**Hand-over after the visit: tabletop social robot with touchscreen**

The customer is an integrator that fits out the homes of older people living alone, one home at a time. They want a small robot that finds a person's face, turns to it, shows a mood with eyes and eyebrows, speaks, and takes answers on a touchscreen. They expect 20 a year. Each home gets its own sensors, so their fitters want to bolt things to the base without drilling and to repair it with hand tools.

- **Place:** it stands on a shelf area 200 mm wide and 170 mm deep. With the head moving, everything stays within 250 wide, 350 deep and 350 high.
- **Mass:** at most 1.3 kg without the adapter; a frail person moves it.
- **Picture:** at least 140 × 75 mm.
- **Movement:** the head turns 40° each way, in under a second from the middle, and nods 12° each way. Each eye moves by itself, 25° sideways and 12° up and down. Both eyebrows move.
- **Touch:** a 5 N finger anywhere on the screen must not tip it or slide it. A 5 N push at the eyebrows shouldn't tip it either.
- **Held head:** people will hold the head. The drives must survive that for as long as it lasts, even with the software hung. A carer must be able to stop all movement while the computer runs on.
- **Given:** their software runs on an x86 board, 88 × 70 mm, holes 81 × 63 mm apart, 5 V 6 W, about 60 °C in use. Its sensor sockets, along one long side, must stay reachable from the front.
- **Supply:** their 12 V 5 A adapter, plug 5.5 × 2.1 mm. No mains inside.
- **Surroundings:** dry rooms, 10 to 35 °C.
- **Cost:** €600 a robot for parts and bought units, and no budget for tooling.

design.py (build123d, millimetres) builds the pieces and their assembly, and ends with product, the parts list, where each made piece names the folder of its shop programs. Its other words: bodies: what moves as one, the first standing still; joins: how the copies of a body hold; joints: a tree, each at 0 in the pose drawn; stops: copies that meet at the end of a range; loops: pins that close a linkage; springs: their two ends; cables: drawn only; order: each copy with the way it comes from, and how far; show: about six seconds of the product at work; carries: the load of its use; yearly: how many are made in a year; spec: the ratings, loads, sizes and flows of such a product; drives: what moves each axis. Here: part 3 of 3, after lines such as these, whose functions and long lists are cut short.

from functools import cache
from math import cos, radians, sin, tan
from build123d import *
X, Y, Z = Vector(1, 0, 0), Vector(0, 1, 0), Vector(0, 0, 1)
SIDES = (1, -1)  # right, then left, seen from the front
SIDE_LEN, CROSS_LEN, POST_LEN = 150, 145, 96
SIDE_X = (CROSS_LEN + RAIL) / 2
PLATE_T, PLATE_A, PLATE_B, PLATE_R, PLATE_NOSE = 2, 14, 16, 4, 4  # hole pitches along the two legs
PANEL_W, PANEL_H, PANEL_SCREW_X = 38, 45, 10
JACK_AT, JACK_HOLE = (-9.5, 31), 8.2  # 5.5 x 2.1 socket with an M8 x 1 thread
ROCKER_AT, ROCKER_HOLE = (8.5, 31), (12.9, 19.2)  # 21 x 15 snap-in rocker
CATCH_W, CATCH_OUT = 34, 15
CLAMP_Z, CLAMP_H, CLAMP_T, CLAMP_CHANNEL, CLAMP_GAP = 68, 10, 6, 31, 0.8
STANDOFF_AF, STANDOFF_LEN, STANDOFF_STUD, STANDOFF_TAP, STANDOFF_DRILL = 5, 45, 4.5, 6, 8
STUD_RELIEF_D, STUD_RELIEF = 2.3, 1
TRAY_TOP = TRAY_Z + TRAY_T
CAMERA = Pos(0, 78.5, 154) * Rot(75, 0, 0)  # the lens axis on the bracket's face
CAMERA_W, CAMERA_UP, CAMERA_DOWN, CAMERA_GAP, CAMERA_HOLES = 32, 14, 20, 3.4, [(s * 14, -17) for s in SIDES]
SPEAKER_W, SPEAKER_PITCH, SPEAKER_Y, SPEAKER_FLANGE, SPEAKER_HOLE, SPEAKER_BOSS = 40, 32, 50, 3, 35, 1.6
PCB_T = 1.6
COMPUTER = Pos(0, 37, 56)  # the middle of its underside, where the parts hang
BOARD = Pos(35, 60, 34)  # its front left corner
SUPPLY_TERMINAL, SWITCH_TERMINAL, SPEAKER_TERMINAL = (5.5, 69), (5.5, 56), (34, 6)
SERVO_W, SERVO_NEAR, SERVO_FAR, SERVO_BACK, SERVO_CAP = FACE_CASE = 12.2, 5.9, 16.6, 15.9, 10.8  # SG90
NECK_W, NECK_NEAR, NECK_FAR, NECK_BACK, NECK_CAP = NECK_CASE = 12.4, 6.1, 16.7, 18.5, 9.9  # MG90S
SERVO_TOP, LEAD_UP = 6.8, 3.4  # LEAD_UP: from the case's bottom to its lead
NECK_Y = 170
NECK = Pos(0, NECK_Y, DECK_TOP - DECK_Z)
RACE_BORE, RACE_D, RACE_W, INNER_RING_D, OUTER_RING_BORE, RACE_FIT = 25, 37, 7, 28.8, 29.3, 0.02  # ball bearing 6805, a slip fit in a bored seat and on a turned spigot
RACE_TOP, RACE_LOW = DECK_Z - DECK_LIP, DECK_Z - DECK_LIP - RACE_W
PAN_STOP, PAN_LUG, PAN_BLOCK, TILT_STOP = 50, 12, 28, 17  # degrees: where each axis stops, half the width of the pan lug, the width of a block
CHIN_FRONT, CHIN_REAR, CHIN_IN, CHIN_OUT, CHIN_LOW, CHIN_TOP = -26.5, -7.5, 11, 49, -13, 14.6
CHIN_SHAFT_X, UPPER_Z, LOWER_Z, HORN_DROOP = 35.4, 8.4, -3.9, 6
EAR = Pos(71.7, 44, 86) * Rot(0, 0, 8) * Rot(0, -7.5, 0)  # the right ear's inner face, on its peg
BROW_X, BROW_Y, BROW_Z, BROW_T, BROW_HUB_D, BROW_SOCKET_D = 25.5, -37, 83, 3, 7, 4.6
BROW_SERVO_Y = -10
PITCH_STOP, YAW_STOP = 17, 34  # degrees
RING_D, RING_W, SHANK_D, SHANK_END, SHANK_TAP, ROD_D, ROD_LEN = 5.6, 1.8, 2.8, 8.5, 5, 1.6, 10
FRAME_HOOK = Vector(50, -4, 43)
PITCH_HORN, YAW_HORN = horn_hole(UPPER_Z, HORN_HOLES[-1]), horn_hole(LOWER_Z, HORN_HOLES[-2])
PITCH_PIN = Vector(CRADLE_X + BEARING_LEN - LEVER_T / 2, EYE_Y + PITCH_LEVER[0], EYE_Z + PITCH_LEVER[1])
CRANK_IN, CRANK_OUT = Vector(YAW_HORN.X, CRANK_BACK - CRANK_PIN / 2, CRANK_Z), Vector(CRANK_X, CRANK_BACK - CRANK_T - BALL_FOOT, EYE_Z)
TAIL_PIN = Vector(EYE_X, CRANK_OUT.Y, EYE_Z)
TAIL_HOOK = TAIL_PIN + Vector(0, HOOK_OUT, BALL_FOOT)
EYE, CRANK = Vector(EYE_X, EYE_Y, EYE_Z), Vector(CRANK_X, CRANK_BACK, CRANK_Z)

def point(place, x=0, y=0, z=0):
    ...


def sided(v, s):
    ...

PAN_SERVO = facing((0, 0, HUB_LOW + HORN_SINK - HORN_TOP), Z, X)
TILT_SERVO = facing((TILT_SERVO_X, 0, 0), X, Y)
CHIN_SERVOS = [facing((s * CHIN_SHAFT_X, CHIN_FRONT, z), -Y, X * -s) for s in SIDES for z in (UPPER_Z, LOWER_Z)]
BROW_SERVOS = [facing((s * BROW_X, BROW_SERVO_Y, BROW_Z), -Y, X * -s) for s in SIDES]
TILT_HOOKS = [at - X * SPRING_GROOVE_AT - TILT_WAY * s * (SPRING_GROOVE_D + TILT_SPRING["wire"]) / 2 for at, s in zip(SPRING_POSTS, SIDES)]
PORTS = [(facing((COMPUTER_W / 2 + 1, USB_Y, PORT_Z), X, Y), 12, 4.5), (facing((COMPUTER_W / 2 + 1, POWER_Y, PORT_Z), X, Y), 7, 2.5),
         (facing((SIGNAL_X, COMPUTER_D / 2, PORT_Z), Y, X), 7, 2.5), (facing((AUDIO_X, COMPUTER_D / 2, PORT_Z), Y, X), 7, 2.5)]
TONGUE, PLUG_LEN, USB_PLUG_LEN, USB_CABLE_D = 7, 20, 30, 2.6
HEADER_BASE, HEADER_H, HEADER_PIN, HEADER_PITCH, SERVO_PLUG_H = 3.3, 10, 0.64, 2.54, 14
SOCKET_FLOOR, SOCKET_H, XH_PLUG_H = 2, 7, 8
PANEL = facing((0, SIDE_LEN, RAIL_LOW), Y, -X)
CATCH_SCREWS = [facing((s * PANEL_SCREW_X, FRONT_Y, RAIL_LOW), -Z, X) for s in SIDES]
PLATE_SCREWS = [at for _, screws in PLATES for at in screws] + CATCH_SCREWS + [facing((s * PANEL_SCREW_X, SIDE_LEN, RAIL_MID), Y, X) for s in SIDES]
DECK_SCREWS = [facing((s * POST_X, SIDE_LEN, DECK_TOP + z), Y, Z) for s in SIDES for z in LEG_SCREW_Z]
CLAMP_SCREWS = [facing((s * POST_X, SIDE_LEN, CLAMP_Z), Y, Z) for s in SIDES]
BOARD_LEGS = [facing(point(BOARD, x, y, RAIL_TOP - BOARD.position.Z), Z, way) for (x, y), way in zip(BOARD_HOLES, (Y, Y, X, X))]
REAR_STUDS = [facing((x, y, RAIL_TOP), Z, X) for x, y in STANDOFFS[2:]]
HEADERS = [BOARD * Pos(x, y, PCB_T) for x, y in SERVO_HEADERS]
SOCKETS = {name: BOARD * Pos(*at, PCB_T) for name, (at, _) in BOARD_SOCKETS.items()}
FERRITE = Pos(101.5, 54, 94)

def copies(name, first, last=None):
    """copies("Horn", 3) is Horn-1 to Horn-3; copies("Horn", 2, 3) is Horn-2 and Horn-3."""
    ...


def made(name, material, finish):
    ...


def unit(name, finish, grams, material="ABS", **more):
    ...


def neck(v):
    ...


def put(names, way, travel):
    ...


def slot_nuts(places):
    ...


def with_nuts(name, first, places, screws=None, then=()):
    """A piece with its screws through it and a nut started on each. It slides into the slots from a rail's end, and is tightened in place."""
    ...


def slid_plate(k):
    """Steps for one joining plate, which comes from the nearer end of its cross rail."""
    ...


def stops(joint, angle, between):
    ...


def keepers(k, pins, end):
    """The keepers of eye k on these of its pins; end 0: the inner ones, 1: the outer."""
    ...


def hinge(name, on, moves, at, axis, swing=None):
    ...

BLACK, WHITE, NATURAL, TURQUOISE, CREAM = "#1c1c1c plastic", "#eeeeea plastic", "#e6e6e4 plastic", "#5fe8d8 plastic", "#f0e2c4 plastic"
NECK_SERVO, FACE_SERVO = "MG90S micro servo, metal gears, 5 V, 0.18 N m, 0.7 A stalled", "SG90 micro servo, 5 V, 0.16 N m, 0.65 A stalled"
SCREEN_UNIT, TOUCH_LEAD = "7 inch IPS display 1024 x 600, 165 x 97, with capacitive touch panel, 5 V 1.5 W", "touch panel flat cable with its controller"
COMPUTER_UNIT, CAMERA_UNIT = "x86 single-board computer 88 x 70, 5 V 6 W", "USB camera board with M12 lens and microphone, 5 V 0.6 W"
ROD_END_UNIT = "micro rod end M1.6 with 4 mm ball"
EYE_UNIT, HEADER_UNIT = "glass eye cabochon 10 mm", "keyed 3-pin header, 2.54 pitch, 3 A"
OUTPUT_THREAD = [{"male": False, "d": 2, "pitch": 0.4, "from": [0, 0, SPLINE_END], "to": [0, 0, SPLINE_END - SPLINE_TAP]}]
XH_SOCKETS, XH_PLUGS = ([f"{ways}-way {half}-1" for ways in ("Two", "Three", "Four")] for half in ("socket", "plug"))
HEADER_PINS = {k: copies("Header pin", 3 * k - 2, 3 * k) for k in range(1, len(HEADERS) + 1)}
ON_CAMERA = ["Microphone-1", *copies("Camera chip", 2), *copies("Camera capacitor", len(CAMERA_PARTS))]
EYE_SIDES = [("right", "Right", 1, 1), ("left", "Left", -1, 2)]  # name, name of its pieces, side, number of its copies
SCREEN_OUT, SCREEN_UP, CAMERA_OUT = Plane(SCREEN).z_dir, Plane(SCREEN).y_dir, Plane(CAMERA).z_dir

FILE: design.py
pieces = dict([
    *[made(name, "aluminium 6063-T6", "#17181a anodised") for name in ("Side rail", "Cross rail", "Post")],
    *[made(name, "aluminium 5052-H32", "#17181a anodised") for name in ("Joining plate", "Power panel", "Shelf catch")],
    *[made(name, "brass C360", "brass") for name in ("Standoff", "Pivot bush", "Spring post")],
    *[made(name, "PLA", BLACK) for name in ("Screen strut", "Neck deck", "Servo mount", "Neck yoke")],
    made("Pan hub", "acetal (POM)", BLACK),
    made("Tray", "PETG", BLACK),  # the computer under it runs at about 60 C
    made("Lead clamp", "PETG", BLACK), made("Lead strap", "PETG", BLACK),
    *[made(name, "PLA", WHITE) for name in ("Camera bracket", "Chin block", "Eye frame", "Eyeball")],
    *[made(name, "PLA", NATURAL) for name in ("Head shell", "Rear cover")],
    *[made(f"{hand} {name}", "PLA", TURQUOISE) for name in ("cradle", "crank", "ear", "eyebrow") for hand in ("Right", "Left")],
    *[made(name, "stainless spring steel 301", "stainless steel") for name in ("Right pitch wire", "Left pitch wire", "Yaw wire")],
    *[made(name, "stainless steel 304", "stainless steel") for name in ("Tilt spring", "Eye spring")],
    made("Top clip", "PLA", CREAM), made("Servo board", "FR4", "#c9b45a plastic")])
for standard, names in {
    "ISO7045 M3x6": ["Plate screw"], "ISO7045 M3x10": ["Clamp screw"], "ISO7045 M3x12": ["Deck screw"], "ISO7045 M3x20": ["Board screw"], "ISO7380 M3x6": ["Tray screw"],
    "ISO7045 M2x4": ["Horn screw"], "ISO7045 M2x8": ["Neck horn screw"], "ISO7045 M2x20": ["Brow screw"],
    "TAPPING 2x8": ["Lug screw", "Camera screw"], "TAPPING 2x12": ["Pivot screw"], "TAPPING 2.9x13": ["Strut screw", "Clip screw", "Bracket screw"],
    "TAPPING 2.9x9.5": ["Speaker screw", "Computer screw", "Frame screw", "Cover screw", "Ear screw", "Strap screw"],
    "TAPPING 2.9x19": ["Hub screw"], "TAPPING 2.9x22": ["Mount screw"], "TAPPING 1.6x10": ["Rod end screw"], "ROD M1.6x10": ["Link rod"],
    "BEARING 6805": ["Pan bearing outer ring", "Pan bearing inner ring"],
    "ISO4032 M3": ["Slot nut", "Board nut", "Standoff nut"], "ISO7089 M3": ["Board washer", "Deck washer"], "ISO4035 M8x1": ["Socket nut"],
    "FOOT 10x3": ["Front foot"], "FOOT 10x5": ["Rear foot"], "SWITCH rocker": ["Servo switch"],
}.items():
    pieces.update({name: {"bought": standard} for name in names})
pieces["Standoff"]["threads"] = [{"male": True, "d": 3, "pitch": 0.5, "from": [0, 0, -STUD_RELIEF], "to": [0, 0, -STANDOFF_STUD]},
                                 {"male": False, "d": 3, "pitch": 0.5, "from": [0, 0, STANDOFF_LEN], "to": [0, 0, STANDOFF_LEN - STANDOFF_TAP]}]
pieces.update({
    "Neck servo": unit(NECK_SERVO, "#26222c plastic", 12.5), "Neck servo output": unit(NECK_SERVO, "brass", 0.9, "brass C360", threads=OUTPUT_THREAD),
    "Face servo": unit(FACE_SERVO, "#2226a8 plastic", 8.8, "PC"), "Face servo output": unit(FACE_SERVO, WHITE, 0.2, "acetal (POM)", threads=OUTPUT_THREAD),
    "Horn": unit("single-arm horn for a 20-tooth micro spline, 1.3 mm holes", WHITE, 0.3, "PA6"),
    "Wire keeper": unit("crimp collar for 1.2 mm wire", "aluminium", 0.02, "aluminium 1050-H14"),
    "Rod end": unit(ROD_END_UNIT, BLACK, 0.06, "acetal (POM)",
                    threads=[{"male": False, "d": ROD_D, "pitch": 0.35, "from": [SHANK_END, 0, 0], "to": [SHANK_END - SHANK_TAP, 0, 0]}]),
    "Rod end ball": unit(ROD_END_UNIT, "brass", 0.23, "brass C360"),
    "Power socket": unit("DC panel socket 5.5 x 2.1, M8 x 1, rated 30 V 5 A", "nickel", 4, "brass C360",
                         threads=[{"male": True, "d": 8, "pitch": 1, "from": [0, 0, 0], "to": [0, 0, -8]}]),
    "Touchscreen": unit(SCREEN_UNIT, "#101012 plastic", 75, "glass"), "Display cell": unit(SCREEN_UNIT, "#303136 plastic", 45, "glass"),
    "Touch flex": unit(TOUCH_LEAD, "#e09a1c plastic", 0.5, "PET", flexible=True), "Touch chip": unit(TOUCH_LEAD, "#6f726a plastic", 0.1),
    "Display flex": unit("display flat cable, 30 ways", "#d9a21e plastic", 0.6, "PET", flexible=True),
    "Computer": unit(COMPUTER_UNIT, "#17181c plastic", 36, "FR4"), "Computer sockets": unit(COMPUTER_UNIT, WHITE, 3, "PA6"),
    "Computer shield": unit(COMPUTER_UNIT, "nickel", 16, "steel DC01"),
    "Camera": unit(CAMERA_UNIT, "#18a070 plastic", 5, "FR4"), "Camera lens": unit(CAMERA_UNIT, "#141414 plastic", 5),
    "Microphone": unit(CAMERA_UNIT, "#202020 plastic", 0.3),
    "Camera chip": unit(CAMERA_UNIT, "#2c2a2a plastic", 0.2), "Camera capacitor": unit(CAMERA_UNIT, "#d8dcd8 plastic", 0.01),
    "Speaker": unit("speaker 40 mm, 8 ohm 3 W", BLACK, 22, "steel DC01"),
    "Camera plug": unit("USB A plug of the camera's lead", BLACK, 6, "PVC"), "Power plug": unit("micro USB plug, 5 V 2.5 A", WHITE, 3, "PVC"),
    "Signal plug": unit("keyed 4-way signal plug", BLACK, 2, "PVC"),
    "Servo header": unit(HEADER_UNIT, WHITE, 0.2, "PA6"), "Header pin": unit(HEADER_UNIT, "brass", 0.04, "brass C260"),
    "Servo plug": unit("keyed 3-pin servo plug, 2.54 pitch, 3 A", BLACK, 0.5, "PA6"),
    "Two-way socket": unit("JST B2B-XH-A socket, 3 A", WHITE, 0.3, "PA6"), "Two-way plug": unit("JST XHP-2 plug, 3 A", WHITE, 0.3, "PA6"),
    "Three-way socket": unit("JST B3B-XH-A socket, 3 A", WHITE, 0.4, "PA6"), "Three-way plug": unit("JST XHP-3 plug, 3 A", WHITE, 0.4, "PA6"),
    "Four-way socket": unit("JST B4B-XH-A socket, 3 A", WHITE, 0.5, "PA6"), "Four-way plug": unit("JST XHP-4 plug, 3 A", WHITE, 0.5, "PA6"),
    "Ferrite": unit("ferrite sleeve on the camera's lead", "#2a2a2c plastic", 7, "PVC"),
    "Iris": unit(EYE_UNIT, "#6c8794 plastic", 0.3, "glass"), "Pupil": unit(EYE_UNIT, "#08080a plastic", 0.03, "glass"),
})

bodies = {
    "frame": ["Cross rail-1"],
    "yoke": ["Neck yoke-1", "Pan hub-1", "Pan bearing inner ring-1", *copies("Hub screw", 3), "Neck servo output-1", "Horn-1", "Horn screw-5",
             "Neck servo-2", *copies("Lug screw", 3, 4), "Pivot bush-1", "Pivot screw-1", "Spring post-1", "Pivot screw-8", "Tilt spring-1"],
    "head": ["Chin block-1", "Neck servo output-2", "Horn-2", "Neck horn screw-1", "Eye frame-1", "Head shell-1", "Rear cover-1", "Right ear-1", "Left ear-1",
             *copies("Face servo", 6), *copies("Lug screw", 5, 16), *copies("Pivot bush", 2, 5), *copies("Pivot screw", 2, 5), "Spring post-2", "Pivot screw-9",
             *copies("Frame screw", 6), *copies("Cover screw", 4), *copies("Ear screw", 2), *copies("Eye spring", 2)]}
joints = [hinge("neck pan", "frame", "yoke", (0, 0, RACE_LOW + RACE_W / 2), Z, 45), hinge("neck tilt", "yoke", "head", (0, 0, 0), X, 15)]
# Servos are sold by stall torque: "peak" is that, "rated" a third of it, and the eyes' figures are those after the wire linkage
drives = [{"joint": name, "by": [f"Neck servo-{k}", f"Neck servo output-{k}"], "rated": 0.06, "peak": 0.18, "speed": 500}
          for k, name in ((1, "neck pan"), (2, "neck tilt"))]
loops = []
ends = stops("neck pan", PAN_STOP, ["Pan hub-1", "Servo mount-1"]) + stops("neck tilt", TILT_STOP, ["Chin block-1", "Neck yoke-1"])
springs = [{"copy": "Tilt spring-1", "from": ["yoke", neck(TILT_HOOKS[0])], "to": ["head", neck(TILT_HOOKS[1])]}]
for n, hand, s, k in EYE_SIDES:
    upper, lower, brow = 2 * k - 1, 2 * k, 4 + k  # the numbers of its three servos
    bodies.update({
        f"{n} eyebrow": [f"{hand} eyebrow-1", f"Face servo output-{brow}", f"Brow screw-{k}"],
        f"{n} cradle": [f"{hand} cradle-1"],
        f"{n} eye": [f"Eyeball-{k}", f"Iris-{k}", f"Pupil-{k}", f"Pivot bush-{5 + k}", f"Pivot screw-{5 + k}", f"Rod end ball-{2 * k}", f"Rod end screw-{2 * k}"],
        f"{n} upper horn": [f"Horn-{2 + upper}", f"Face servo output-{upper}", f"Horn screw-{upper}"],
        f"{n} lower horn": [f"Horn-{2 + lower}", f"Face servo output-{lower}", f"Horn screw-{lower}"],
        f"{n} crank": [f"{hand} crank-1", f"Rod end ball-{2 * k - 1}", f"Rod end screw-{2 * k - 1}"],
        f"{n} pitch wire": [f"{hand} pitch wire-1", *keepers(k, (0, 1), 0), *keepers(k, (0, 1), 1)],
        f"{n} yaw wire": [f"Yaw wire-{k}", *keepers(k, (2, 3), 0), *keepers(k, (2, 3), 1)],
        f"{n} cross link": [f"Link rod-{k}", *copies("Rod end", 2 * k - 1, 2 * k)]})
    joints += [
        hinge(f"{n} eyebrow", "head", f"{n} eyebrow", (s * BROW_X, BROW_SERVO_Y - SERVO_CAP, BROW_Z), Y * -s, 25),
        hinge(f"{n} eye pitch", "head", f"{n} cradle", sided(EYE, s), X, 15),
        hinge(f"{n} eye yaw", f"{n} cradle", f"{n} eye", sided(EYE, s), Z, 30),
        hinge(f"{n} upper horn", "head", f"{n} upper horn", (s * CHIN_SHAFT_X, CHIN_FRONT - SERVO_CAP, UPPER_Z), Y),
        hinge(f"{n} lower horn", "head", f"{n} lower horn", (s * CHIN_SHAFT_X, CHIN_FRONT - SERVO_CAP, LOWER_Z), Y),
        hinge(f"{n} crank", "head", f"{n} crank", sided(CRANK, s), Y),
        hinge(f"{n} yaw wire", f"{n} lower horn", f"{n} yaw wire", sided(YAW_HORN, s), Y),
        # The pitch wire's two "balls" are pins that lean up to 4 degrees in their holes
        {**hinge(f"{n} pitch wire", f"{n} cradle", f"{n} pitch wire", sided(PITCH_PIN, s), X), "type": "ball"},
        {**hinge(f"{n} cross link", f"{n} crank", f"{n} cross link", sided(CRANK_OUT, s), Y), "type": "ball"}]
    ends += stops(f"{n} eye pitch", PITCH_STOP, [f"{hand} cradle-1", "Eye frame-1"]) + stops(f"{n} eye yaw", YAW_STOP, [f"Eyeball-{k}", f"{hand} cradle-1"])
    springs += [{"copy": f"Eye spring-{k}", "from": ["head", neck(sided(FRAME_HOOK, s))], "to": [f"{n} eye", neck(sided(TAIL_HOOK, s))]}]
    loops += [
        {"between": [f"{n} pitch wire", f"{n} upper horn"], "type": "ball", "at": neck(sided(PITCH_HORN, s)), "axis": list(Y)},
        {"between": [f"{n} yaw wire", f"{n} crank"], "at": neck(sided(CRANK_IN, s)), "axis": list(Y)},
        {"between": [f"{n} cross link", f"{n} eye"], "type": "ball", "at": neck(sided(TAIL_PIN, s)), "axis": list(Z)}]
    drives += [{"joint": f"{n} {axis}", "by": [f"Face servo-{servo}", f"Face servo output-{servo}"], "rated": rated, "peak": peak, "speed": speed}
               for axis, servo, rated, peak, speed in (("eyebrow", brow, 0.05, 0.16, 500), ("eye pitch", upper, 0.04, 0.13, 500), ("eye yaw", lower, 0.025, 0.08, 600))]

joins = [
    *[["Touchscreen-1", name, "glue"] for name in copies("Screen strut", 2)],  # double-sided tape
    *[[f"Front foot-{k}", f"Joining plate-{k}", "glue"] for k in (1, 2)], *[[f"Rear foot-{k}", f"Side rail-{k}", "glue"] for k in (1, 2)],  # self-adhesive
    *[[f"Iris-{k}", f"Eyeball-{k}", "glue"] for k in (1, 2)],
    *[[f"{hand} eyebrow-1", f"Face servo output-{4 + k}", "press"] for _, hand, _, k in EYE_SIDES],  # the spline's teeth bite 0.1 a side
    *[[name, wire_name, "crimp"] for _, hand, _, k in EYE_SIDES for wire_name, pins in ((f"{hand} pitch wire-1", (0, 1)), (f"Yaw wire-{k}", (2, 3)))
      for name in keepers(k, pins, 0) + keepers(k, pins, 1)],
    ["Servo switch-1", "Power panel-1", "snap"],
    *[[name, "Servo board-1", "solder"] for name in XH_SOCKETS + copies("Header pin", 24)],
    # Plugs and flat cables are held by their spring contacts and come off by hand
    *[[plug, name, "press"] for plug, name in zip(XH_PLUGS, XH_SOCKETS)],
    *[[pin, f"Servo plug-{k}", "press"] for k, pins in HEADER_PINS.items() for pin in pins],
    *[[name, "Computer shield-1", "press"] for name in ("Camera plug-1", "Power plug-1", *copies("Signal plug", 2))],
    *[[name, "Computer-1", "press"] for name in ("Touch flex-1", "Display flex-1")],
    # Within bought units, which come joined
    *[[pin, f"Servo header-{k}", "press"] for k, pins in HEADER_PINS.items() for pin in pins],
    ["Display cell-1", "Touchscreen-1", "glue"], ["Touch chip-1", "Touch flex-1", "solder"],
    *[[name, "Camera-1", "solder"] for name in ON_CAMERA], *[[name, "Computer-1", "solder"] for name in ("Computer shield-1", "Computer sockets-1")],
    ["Camera lens-1", "Camera-1", "glue"],
    *[[f"Pupil-{k}", f"Iris-{k}", "glue"] for k in (1, 2)]]  # one piece of glass

order = [
    put(copies("Cross rail", 3), Z, 20),
    with_nuts("panel", [{"put": ["Power panel-1"]}, put(["Power socket-1", "Servo switch-1"], Y, 20), put("Socket nut-1", -Y, 20)], PLATE_SCREWS[-2:]),
    put("@panel", X, SIDE_X + PANEL_W),
    with_nuts("catch", [{"put": ["Shelf catch-1"]}], CATCH_SCREWS), put("@catch", X, SIDE_X + CATCH_W),
    *slid_plate(9), *slid_plate(10),
    *[step for k, s, at in zip((3, 4), SIDES, REAR_STUDS) for step in (
        {"group": f"standoff {k}", "steps": [{"put": [f"Standoff-{k}"]}, put(slot_nuts([at]), -Z, 6)]}, put(f"@standoff {k}", X * s, SIDE_X))],
    # Only the board's four nuts go in alone; they lie in level slots that stay open to view
    put(slot_nuts(BOARD_LEGS[2:]), X, SIDE_X), *[step for k in range(1, 9) for step in slid_plate(k)],
    put(copies("Side rail", 2), -Y, SIDE_LEN + 5), put(slot_nuts(BOARD_LEGS[:2]), -Y, SIDE_LEN),
    put(copies("Front foot", 2) + copies("Rear foot", 2), -Z, 10),

    {"group": "board", "steps": [{"put": ["Servo board-1"]}, put(XH_SOCKETS, Z, 10), *[put([f"Servo header-{k}", *pins], Z, 10) for k, pins in HEADER_PINS.items()],
                                 put(copies("Board screw", 4), Z, 25), put(copies("Board nut", 4), -Z, 20),
                                 put(copies("Board nut", 5, 8), -Z, 10), put(copies("Board washer", 4), -Z, 10)]},
    # The board's four screws are turned into their slot nuts one by one, and then locked by the lower nuts
    put("@board", Z, 30), put(copies("Standoff", 2), Z, 10), put(copies("Standoff nut", 2), -Z, 10),
    {"group": "stand", "steps": [
        {"put": ["Tray-1"]}, put("Speaker-1", Z, 15), put(copies("Speaker screw", 4), Z, 15), put(copies("Screen strut", 2), Z, 10), put(copies("Strut screw", 4), -Z, 15),
        put(["Computer-1", "Computer sockets-1", "Computer shield-1"], -Z, 15), put(copies("Computer screw", 4), -Z, 15), put(copies("Signal plug", 2), Y, 10)]},
    # To reach the computer later, the stand lifts off with the screen on it: camera bracket, the two rear tray screws, the two standoff nuts
    put("@stand", Z, 30), put(copies("Tray screw", 4), Z, 10),
    {"group": "camera", "steps": [
        {"put": ["Camera bracket-1"]}, put(["Camera-1", "Camera lens-1", *ON_CAMERA], CAMERA_OUT, 15), put(copies("Camera screw", 2), CAMERA_OUT, 15)]},
    put("@camera", -CAMERA_OUT, 25), put("Bracket screw-1", X, 15), put("Bracket screw-2", -X, 15),
    put(copies("Post", 2), Z, 50),  # down over the nuts that their plates hold ready
    with_nuts("clamp", [{"put": ["Lead clamp-1"]}], CLAMP_SCREWS, copies("Clamp screw", 2)), put("@clamp", Z, POST_LEN),
    # Every servo is centred under power before its horn goes on
    {"group": "pan drive", "steps": [{"put": ["Servo mount-1"]}, put(["Neck servo-1", "Neck servo output-1"], -Z, 20), put(copies("Lug screw", 2), -Z, 25),
                                     put("Horn-1", Z, 15), put("Horn screw-5", Z, 10)]},
    with_nuts("deck", [{"put": ["Neck deck-1"]}, put(copies("Deck washer", 4), Y, 5)], DECK_SCREWS, copies("Deck screw", 4), [
        put(["Pan bearing outer ring-1", "Pan bearing inner ring-1"], -Z, 35), put("Pan hub-1", -Z, 35), put("Neck yoke-1", Z, 10), put(copies("Hub screw", 3), -Z, 25),
        put("@pan drive", -Z, 30), put(copies("Mount screw", 3), -Z, 25)]),
    put("@deck", Z, 50),  # down until its cap lies on the posts
    put(["Neck servo-2", "Neck servo output-2"], Z, 20), put(copies("Lug screw", 3, 4), X, 20), put("Horn-2", X, 10),
    {"group": "chin", "steps": [{"put": ["Chin block-1"]}, *[put([f"Face servo-{k}", f"Face servo output-{k}"], Z, 45) for k in (2, 1, 4, 3)],
                                put(copies("Lug screw", 5, 12), -Y, 20)]},
    put("@chin", Z, 35), put("Neck horn screw-1", X, 15),
    put(["Pivot bush-1", *copies("Spring post", 2)], -X, 15), put([f"Pivot screw-{k}" for k in (1, 8, 9)], -X, 15),
    *[group for n, hand, s, k in EYE_SIDES for group in (
        {"group": f"{n} eye", "steps": [{"put": [f"Eyeball-{k}"]}, put([f"Iris-{k}", f"Pupil-{k}"], -Y, 5)]},
        {"group": f"{n} link", "steps": [  # the rod is stiff to turn in the plastic shanks; half a turn of one trims the gaze by 0.8 degrees
            {"put": [f"Link rod-{k}"]}, *[put([f"Rod end-{end}", f"Rod end ball-{end}"], X * s * way, 6) for end, way in ((2 * k - 1, -1), (2 * k, 1))]]},
        {"group": f"{n} crank", "steps": [
            {"put": [f"Yaw wire-{k}"]}, put(keepers(k, [2], 0), -Y, 6), put(keepers(k, [3], 0), Y, 15), put(f"{hand} crank-1", Y, 15), put(keepers(k, [3], 1), Y, 3),
            put(f"@{n} link", -Y, 5), put(f"Rod end screw-{2 * k - 1}", -Y, 12)]},
        {"group": f"{n} cradle", "steps": [
            {"put": [f"{hand} pitch wire-1"]}, put(keepers(k, [0], 0), -Y, 6), put(keepers(k, [1], 0), X * -s, 8),
            {"put": [f"{hand} cradle-1"], "path": [[-s * 5, 0, 0], [0, -25, 0]]}, put(keepers(k, [1], 1), X * -s, 3)]})],
    {"group": "eyes", "steps": [
        {"put": ["Eye frame-1"]}, *[put([f"Face servo-{k}", f"Face servo output-{k}"], Z, 20) for k in (5, 6)], put(copies("Lug screw", 13, 16), -Y, 20),
        *[{"put": [f"@{n} crank"], "path": [[0, -1.6, 0], [0, 0, -50]]} for n, *_ in EYE_SIDES],
        put(copies("Pivot bush", 2, 3), -Y, 10), put(copies("Pivot screw", 2, 3), -Y, 15),
        *[step for n, hand, s, k in EYE_SIDES for step in (
            put(f"@{n} cradle", -Y, 40), put(f"Pivot bush-{3 + k}", X * s, 10), put(f"Pivot screw-{3 + k}", X * s, 15), put(f"@{n} eye", -Y, 30))],
        put(copies("Pivot bush", 6, 7), -Z, 10), put(copies("Pivot screw", 6, 7), -Z, 15), put(["Rod end screw-2", "Rod end screw-4"], -Z, 12),
        put("Eye spring-1", X, 25), put("Eye spring-2", -X, 25)]},
    put("@eyes", Z, 45), put(copies("Frame screw", 2), Y, 15),
    put(copies("Horn", 3, 6), -Y, 10), put(copies("Horn screw", 4), -Y, 10),  # each goes on its spline and its wire's pin at once
    put(keepers(1, (0, 2), 1) + keepers(2, (0, 2), 1), -Y, 3),
    {"put": ["Head shell-1"], "path": [[0, -60, 0], [0, 0, 90]]}, put(copies("Frame screw", 3, 6), Y, 15),
    put(["Right eyebrow-1", "Left eyebrow-1"], -Y, 20), put(copies("Brow screw", 2), -Y, 25),
    {"group": "cover", "steps": [{"put": ["Rear cover-1"]}, *[step for _, hand, s, k in EYE_SIDES for step in (
        put(f"{hand} ear-1", sided(Plane(EAR).x_dir, s), 18), put(f"Ear screw-{k}", -sided(Plane(EAR).y_dir, s), 25))]]},
    put("@cover", Y, 20), put(copies("Cover screw", 4), Y, 35), put("Tilt spring-1", -X, 15),
    {"group": "screen", "steps": [{"put": ["Touchscreen-1", "Display cell-1"]}, put("Top clip-1", SCREEN_UP, 16)]},
    put("@screen", SCREEN_OUT, 20), put("Clip screw-1", X, 15), put("Clip screw-2", -X, 15),
    # The flat cables come bonded to the screen; only their free ends are led to the computer
    {"put": ["Display flex-1"], "in_place": "threaded"}, {"put": ["Touch flex-1", "Touch chip-1"], "in_place": "threaded"},
    put("Lead strap-1", Y, 10), put(copies("Strap screw", 2), Y, 15),
    put(["Camera plug-1", "Power plug-1"], X, 10), put(copies("Servo plug", 8) + XH_PLUGS, Z, 10),
    put("Ferrite-1", X, 15)]  # it is moulded on the camera's lead and arrives with it


def ribbon(d, colours, start, leaving, between, end, arriving, across=Z):
    """Wires side by side, from their ends and the points between, each as (body, point); across: how they lie at the start.
    Where they are held, a point also gives the way they run and how they lie."""
    route = [(*start, leaving, across), *between, (*end, arriving)]
    legs = [(Vector(b[1]) - Vector(a[1])).normalized() for a, b in zip(route, route[1:])]
    wires = [{"d": d, "finish": f"{colour} rubber", "through": []} for colour in colours]
    for n, (body, at, *held) in enumerate(route):
        way = held[0] if held else (legs[n - 1] + legs[n]).normalized()
        if len(held) > 1:
            across = held[1] if held[1].dot(across) >= 0 else -held[1]
        across = (across - way * way.dot(across)).normalized()
        for k, core in enumerate(wires):
            core["through"].append([body, [round(v, 1) for v in Vector(at) + across * d * (k - (len(wires) - 1) / 2)], [round(v, 2) for v in way]])
    return wires


def on(body, *points):
    """Points on the frame count from the origin, those on yoke and head from the neck's middle."""
    return [(body, Vector(p) if body == "frame" else NECK.position + Vector(p)) for p in points]


def servo_lead(servo, body, run, lane, header, spare=0, case=FACE_CASE):
    """From the servo's case along its own run, round the slack loop behind the neck, up through the clamp, between the posts, and to its plug."""
    x, plug = LANE * (lane + 0.5), point(HEADERS[header], 0, 0, HEADER_BASE + SERVO_PLUG_H)
    step = 1.8 * header
    loop = on("frame", (x, NECK_Y - 5, 53)) if body == "frame" else on("frame", (x, NECK_Y + 32, 82), (x, NECK_Y + 8, 51))
    clamp = [("frame", (x, SIDE_LEN + CLAMP_T + CLAMP_GAP / 2, CLAMP_Z + s * CLAMP_H / 2), Z, X) for s in (-1, 1)]
    onward = on("frame", (x, SIDE_LEN - 6, 85))
    if spare < 0:  # what is too long lies in a loop behind the screen's left edge
        y = 122 + 4 * lane
        onward += on("frame", (x - 4, 128, 82 + step), (-45, y + 4, 86 + step), (-72, y, 90 + step), (-80, y, 72 + step), (-55, y, 58 + step), (10, y + 2, 62 + step))
    else:
        onward += on("frame", (x + 6, 129, 68 + step))
    if spare > 0:  # or beside the board
        onward += on("frame", (62, 130 + lane, 55 + lane), (92, 132 + lane, 40 + lane), (104 + lane, 129, 47 + lane), (plug.X + 16, plug.Y + 6, 59 + lane))
    onward += on("frame", plug + Vector(6 if spare > 0 else -6, 1, 9 + step / 2)) + [("frame", plug + Z * 2, -Z, Y)]
    _, near, _, back, _ = case
    start = body, point(NECK * servo, -near, 0, LEAD_UP - back)
    cores = ribbon(CORE_D, (ORANGE, RED, BROWN), start, -Plane(servo).x_dir, run + loop + clamp + onward, ("frame", plug), -Z, Plane(servo).y_dir)
    front_to_rear = sorted(cores, key=lambda core: core["through"][-1][1][1])
    return [{**core, "finish": pin["finish"]} for core, pin in zip(front_to_rear, cores)]  # pulses on the header's front pin, ground on its rear one


def chin_run(s, z, lane):
    return on("head", (s * 45.8, -9, z), (s * 42.5, 5, z / 2 + 4), (s * 28, 20, z / 3 + 7), (s * (4 + 3.6 * abs(lane)), 34, -3))


def brow_run(s):
    return on("head", (s * 36.5, 8.5, BROW_Z - 1), (s * 31, 15, 62), (s * 16, 18, 19), (s * 6, 33, 1))


def terminal(middle, offset, facing_way):
    """The mouth of one way of a screw terminal on the servo board."""
    return "frame", point(BOARD, *middle, PCB_T + 3) + offset + facing_way * 3.5


def plug_end(port, length):
    return "frame", point(COMPUTER * PORTS[port][0], 0, 0, length)


def socket_top(name):
    return "frame", point(SOCKETS[name], 0, 0, SOCKET_FLOOR + XH_PLUG_H)


# Supply: a current-limited 12 V 5 A adapter, which holds all that is mains; the 5 A power socket; 1.0 mm2 wires to the servo board. The robot draws 3.7 A at most.
#   On the board a 4 A fuse comes first, then a MOSFET that blocks a reversed supply.
#   Logic rail, 5 V 3 A, from its own converter behind a 2 A fuse: the computer (white lead, 2 A at most, with screen and camera), the pulse driver and the amplifier.
#   Two servo rails, 5 V 3 A, each from a converter behind the rocker and a 2 A fuse: four servos, 2.7 A if all stall. The rocker cuts every drive; the computer runs on.
#   Each servo's lead has a resettable fuse of its own against a short, and a shunt: a mean current over 0.29 A, which a stall reaches within 1.5 s,
#   cuts both servo rails for about 20 s, without software.
# Each servo holds its motor, driver and potentiometer, and has a lead, lengthened to reach its header: brown ground, red 5 V, orange pulses from the pulse driver.
#   The computer commands the pulse driver over the three bus wires, and feeds the amplifier over the screened audio lead; two wires go on to the speaker.
#   Camera and microphone: the black USB lead with the ferrite. Video and touch: the two flat cables. There are no brakes and no fan.
# Their runs behind the screen and the neck
CORE_D, SUPPLY_WIRE_D, LANE = 0.9, 2, 3.6
BROWN, RED, ORANGE, BLUE, IVORY, SOOT = "#6b4030", "#d8452c", "#f0a83a", "#4a4ab0", "#f2f2f6", "#26262a"
cables = [
    *servo_lead(CHIN_SERVOS[0], "head", chin_run(1, UPPER_Z, 3), 3, 7, 1),
    *servo_lead(CHIN_SERVOS[1], "head", chin_run(1, LOWER_Z, 2), 2, 3, 1),
    *servo_lead(BROW_SERVOS[0], "head", brow_run(1), 1, 6),
    *servo_lead(TILT_SERVO, "yoke", on("yoke", (-8, -12, -5.8), (-8, -5, -11.5), (-5, 20, -12), (0, 32, -20)), 0, 2, case=NECK_CASE),
    *servo_lead(BROW_SERVOS[1], "head", brow_run(-1), -1, 5),
    *servo_lead(CHIN_SERVOS[3], "head", chin_run(-1, LOWER_Z, -2), -2, 1, -1),
    *servo_lead(CHIN_SERVOS[2], "head", chin_run(-1, UPPER_Z, -3), -3, 4, -1),
    *servo_lead(PAN_SERVO, "frame", on("frame", (-13, NECK_Y + 1, 73), (-12.6, NECK_Y + 3, 62)), -4, 0, case=NECK_CASE),
    *ribbon(USB_CABLE_D, [SOOT], plug_end(0, USB_PLUG_LEN), X,
            on("frame", (92, 57, 61), *[point(FERRITE, z=z) for z in (-9, 0, 8)], (99.5, 55, 109), (89, 61, 115), (72, 72, 112), (32, 98, 123), (7, 100, 137)),
            ("frame", point(CAMERA, 0, -10, CAMERA_GAP - 5)), CAMERA_OUT),
    *ribbon(USB_CABLE_D, [IVORY], plug_end(1, PLUG_LEN), X,
            on("frame", (82, 43, 57), (93, 48, 70), (91, 51, 85), (77, 60, 92), (68, 72, 80), (77, 76, 60)), socket_top("computer"), -Z),
    *ribbon(CORE_D, (SOOT, BLUE, IVORY), plug_end(2, PLUG_LEN), Y, on("frame", (22, 101, 54), (55, 94, 58), (73, 88, 55)), socket_top("bus"), -Z, X),
    *ribbon(2, ["#3a3428"], plug_end(3, PLUG_LEN), Y, on("frame", (2, 104, 62), (50, 94, 96), (77, 80, 104), (86, 80, 89), (72, 80, 66)), socket_top("audio"), -Z)]
for s, colour in zip(SIDES, (RED, SOOT)):
    cables += [
        *ribbon(1.2, [colour], ("frame", (10, SPEAKER_Y + s - 2, TRAY_TOP - 9)), X,
                on("frame", (30, 49 + s, 62.5), (46, 50 + s, 61.5), (57 + s, 48, 51), (66 + 2 * s, 52, 40)), terminal(SPEAKER_TERMINAL, X * s * 1.75, -Y), Y),
        *ribbon(SUPPLY_WIRE_D, [colour], ("frame", point(PANEL, JACK_AT[0] - s * 2, JACK_AT[1], PLATE_T - 13)), -Y,
                on("frame", (15 + s * 2, 128.5 + s * 2, 37)), terminal(SUPPLY_TERMINAL, Y * s * 2.5, -X), X),
        *ribbon(SUPPLY_WIRE_D, [RED], ("frame", point(PANEL, ROCKER_AT[0], ROCKER_AT[1] + s * 3, PLATE_T - 17)), -Y,
                on("frame", (2, 118 + s * 2.5, 37 + s * 2)), terminal(SWITCH_TERMINAL, Y * s * 2.5, -X), X)]


def gaze(pan, tilt, yaw, pitch, brows, seconds):
    move = {"neck pan": pan, "neck tilt": tilt}
    for (n, *_), brow in zip(EYE_SIDES, brows):
        move.update({f"{n} eye yaw": yaw, f"{n} eye pitch": pitch, f"{n} eyebrow": brow})
    return {"move": move, "seconds": seconds}


product = {
    "name": "Tabletop assistant robot with touchscreen",
    "yearly": 20,
    "pieces": pieces,
    "bodies": bodies,
    "joins": joins,
    "joints": joints,
    "loops": loops,
    "drives": drives,
    "stops": ends,
    "springs": springs,
    "order": order,
    "carries": [{"on": ["Touchscreen-1"], "newtons": 5, "way": list(-SCREEN_OUT)}],
    "cables": cables,
    "show": [gaze(0, 0, -28, 0, (0, 0), 0.5), gaze(-35, -5, 0, 0, (0, -15), 0.9),
             gaze(-35, -5, 28, -5, (0, 0), 0.5), gaze(35, -12, 0, -12, (-22, -22), 1.4),
             gaze(10, 13, -10, 14, (22, 22), 1.1),
             gaze(0, -8, 0, -5, (-12, -12), 0.7), gaze(0, 8, 0, 0, (-12, -12), 0.5), gaze(0, 0, 0, 0, (0, 0), 0.5)],
    "spec": {"grams": 1050, "volts": 12},
}
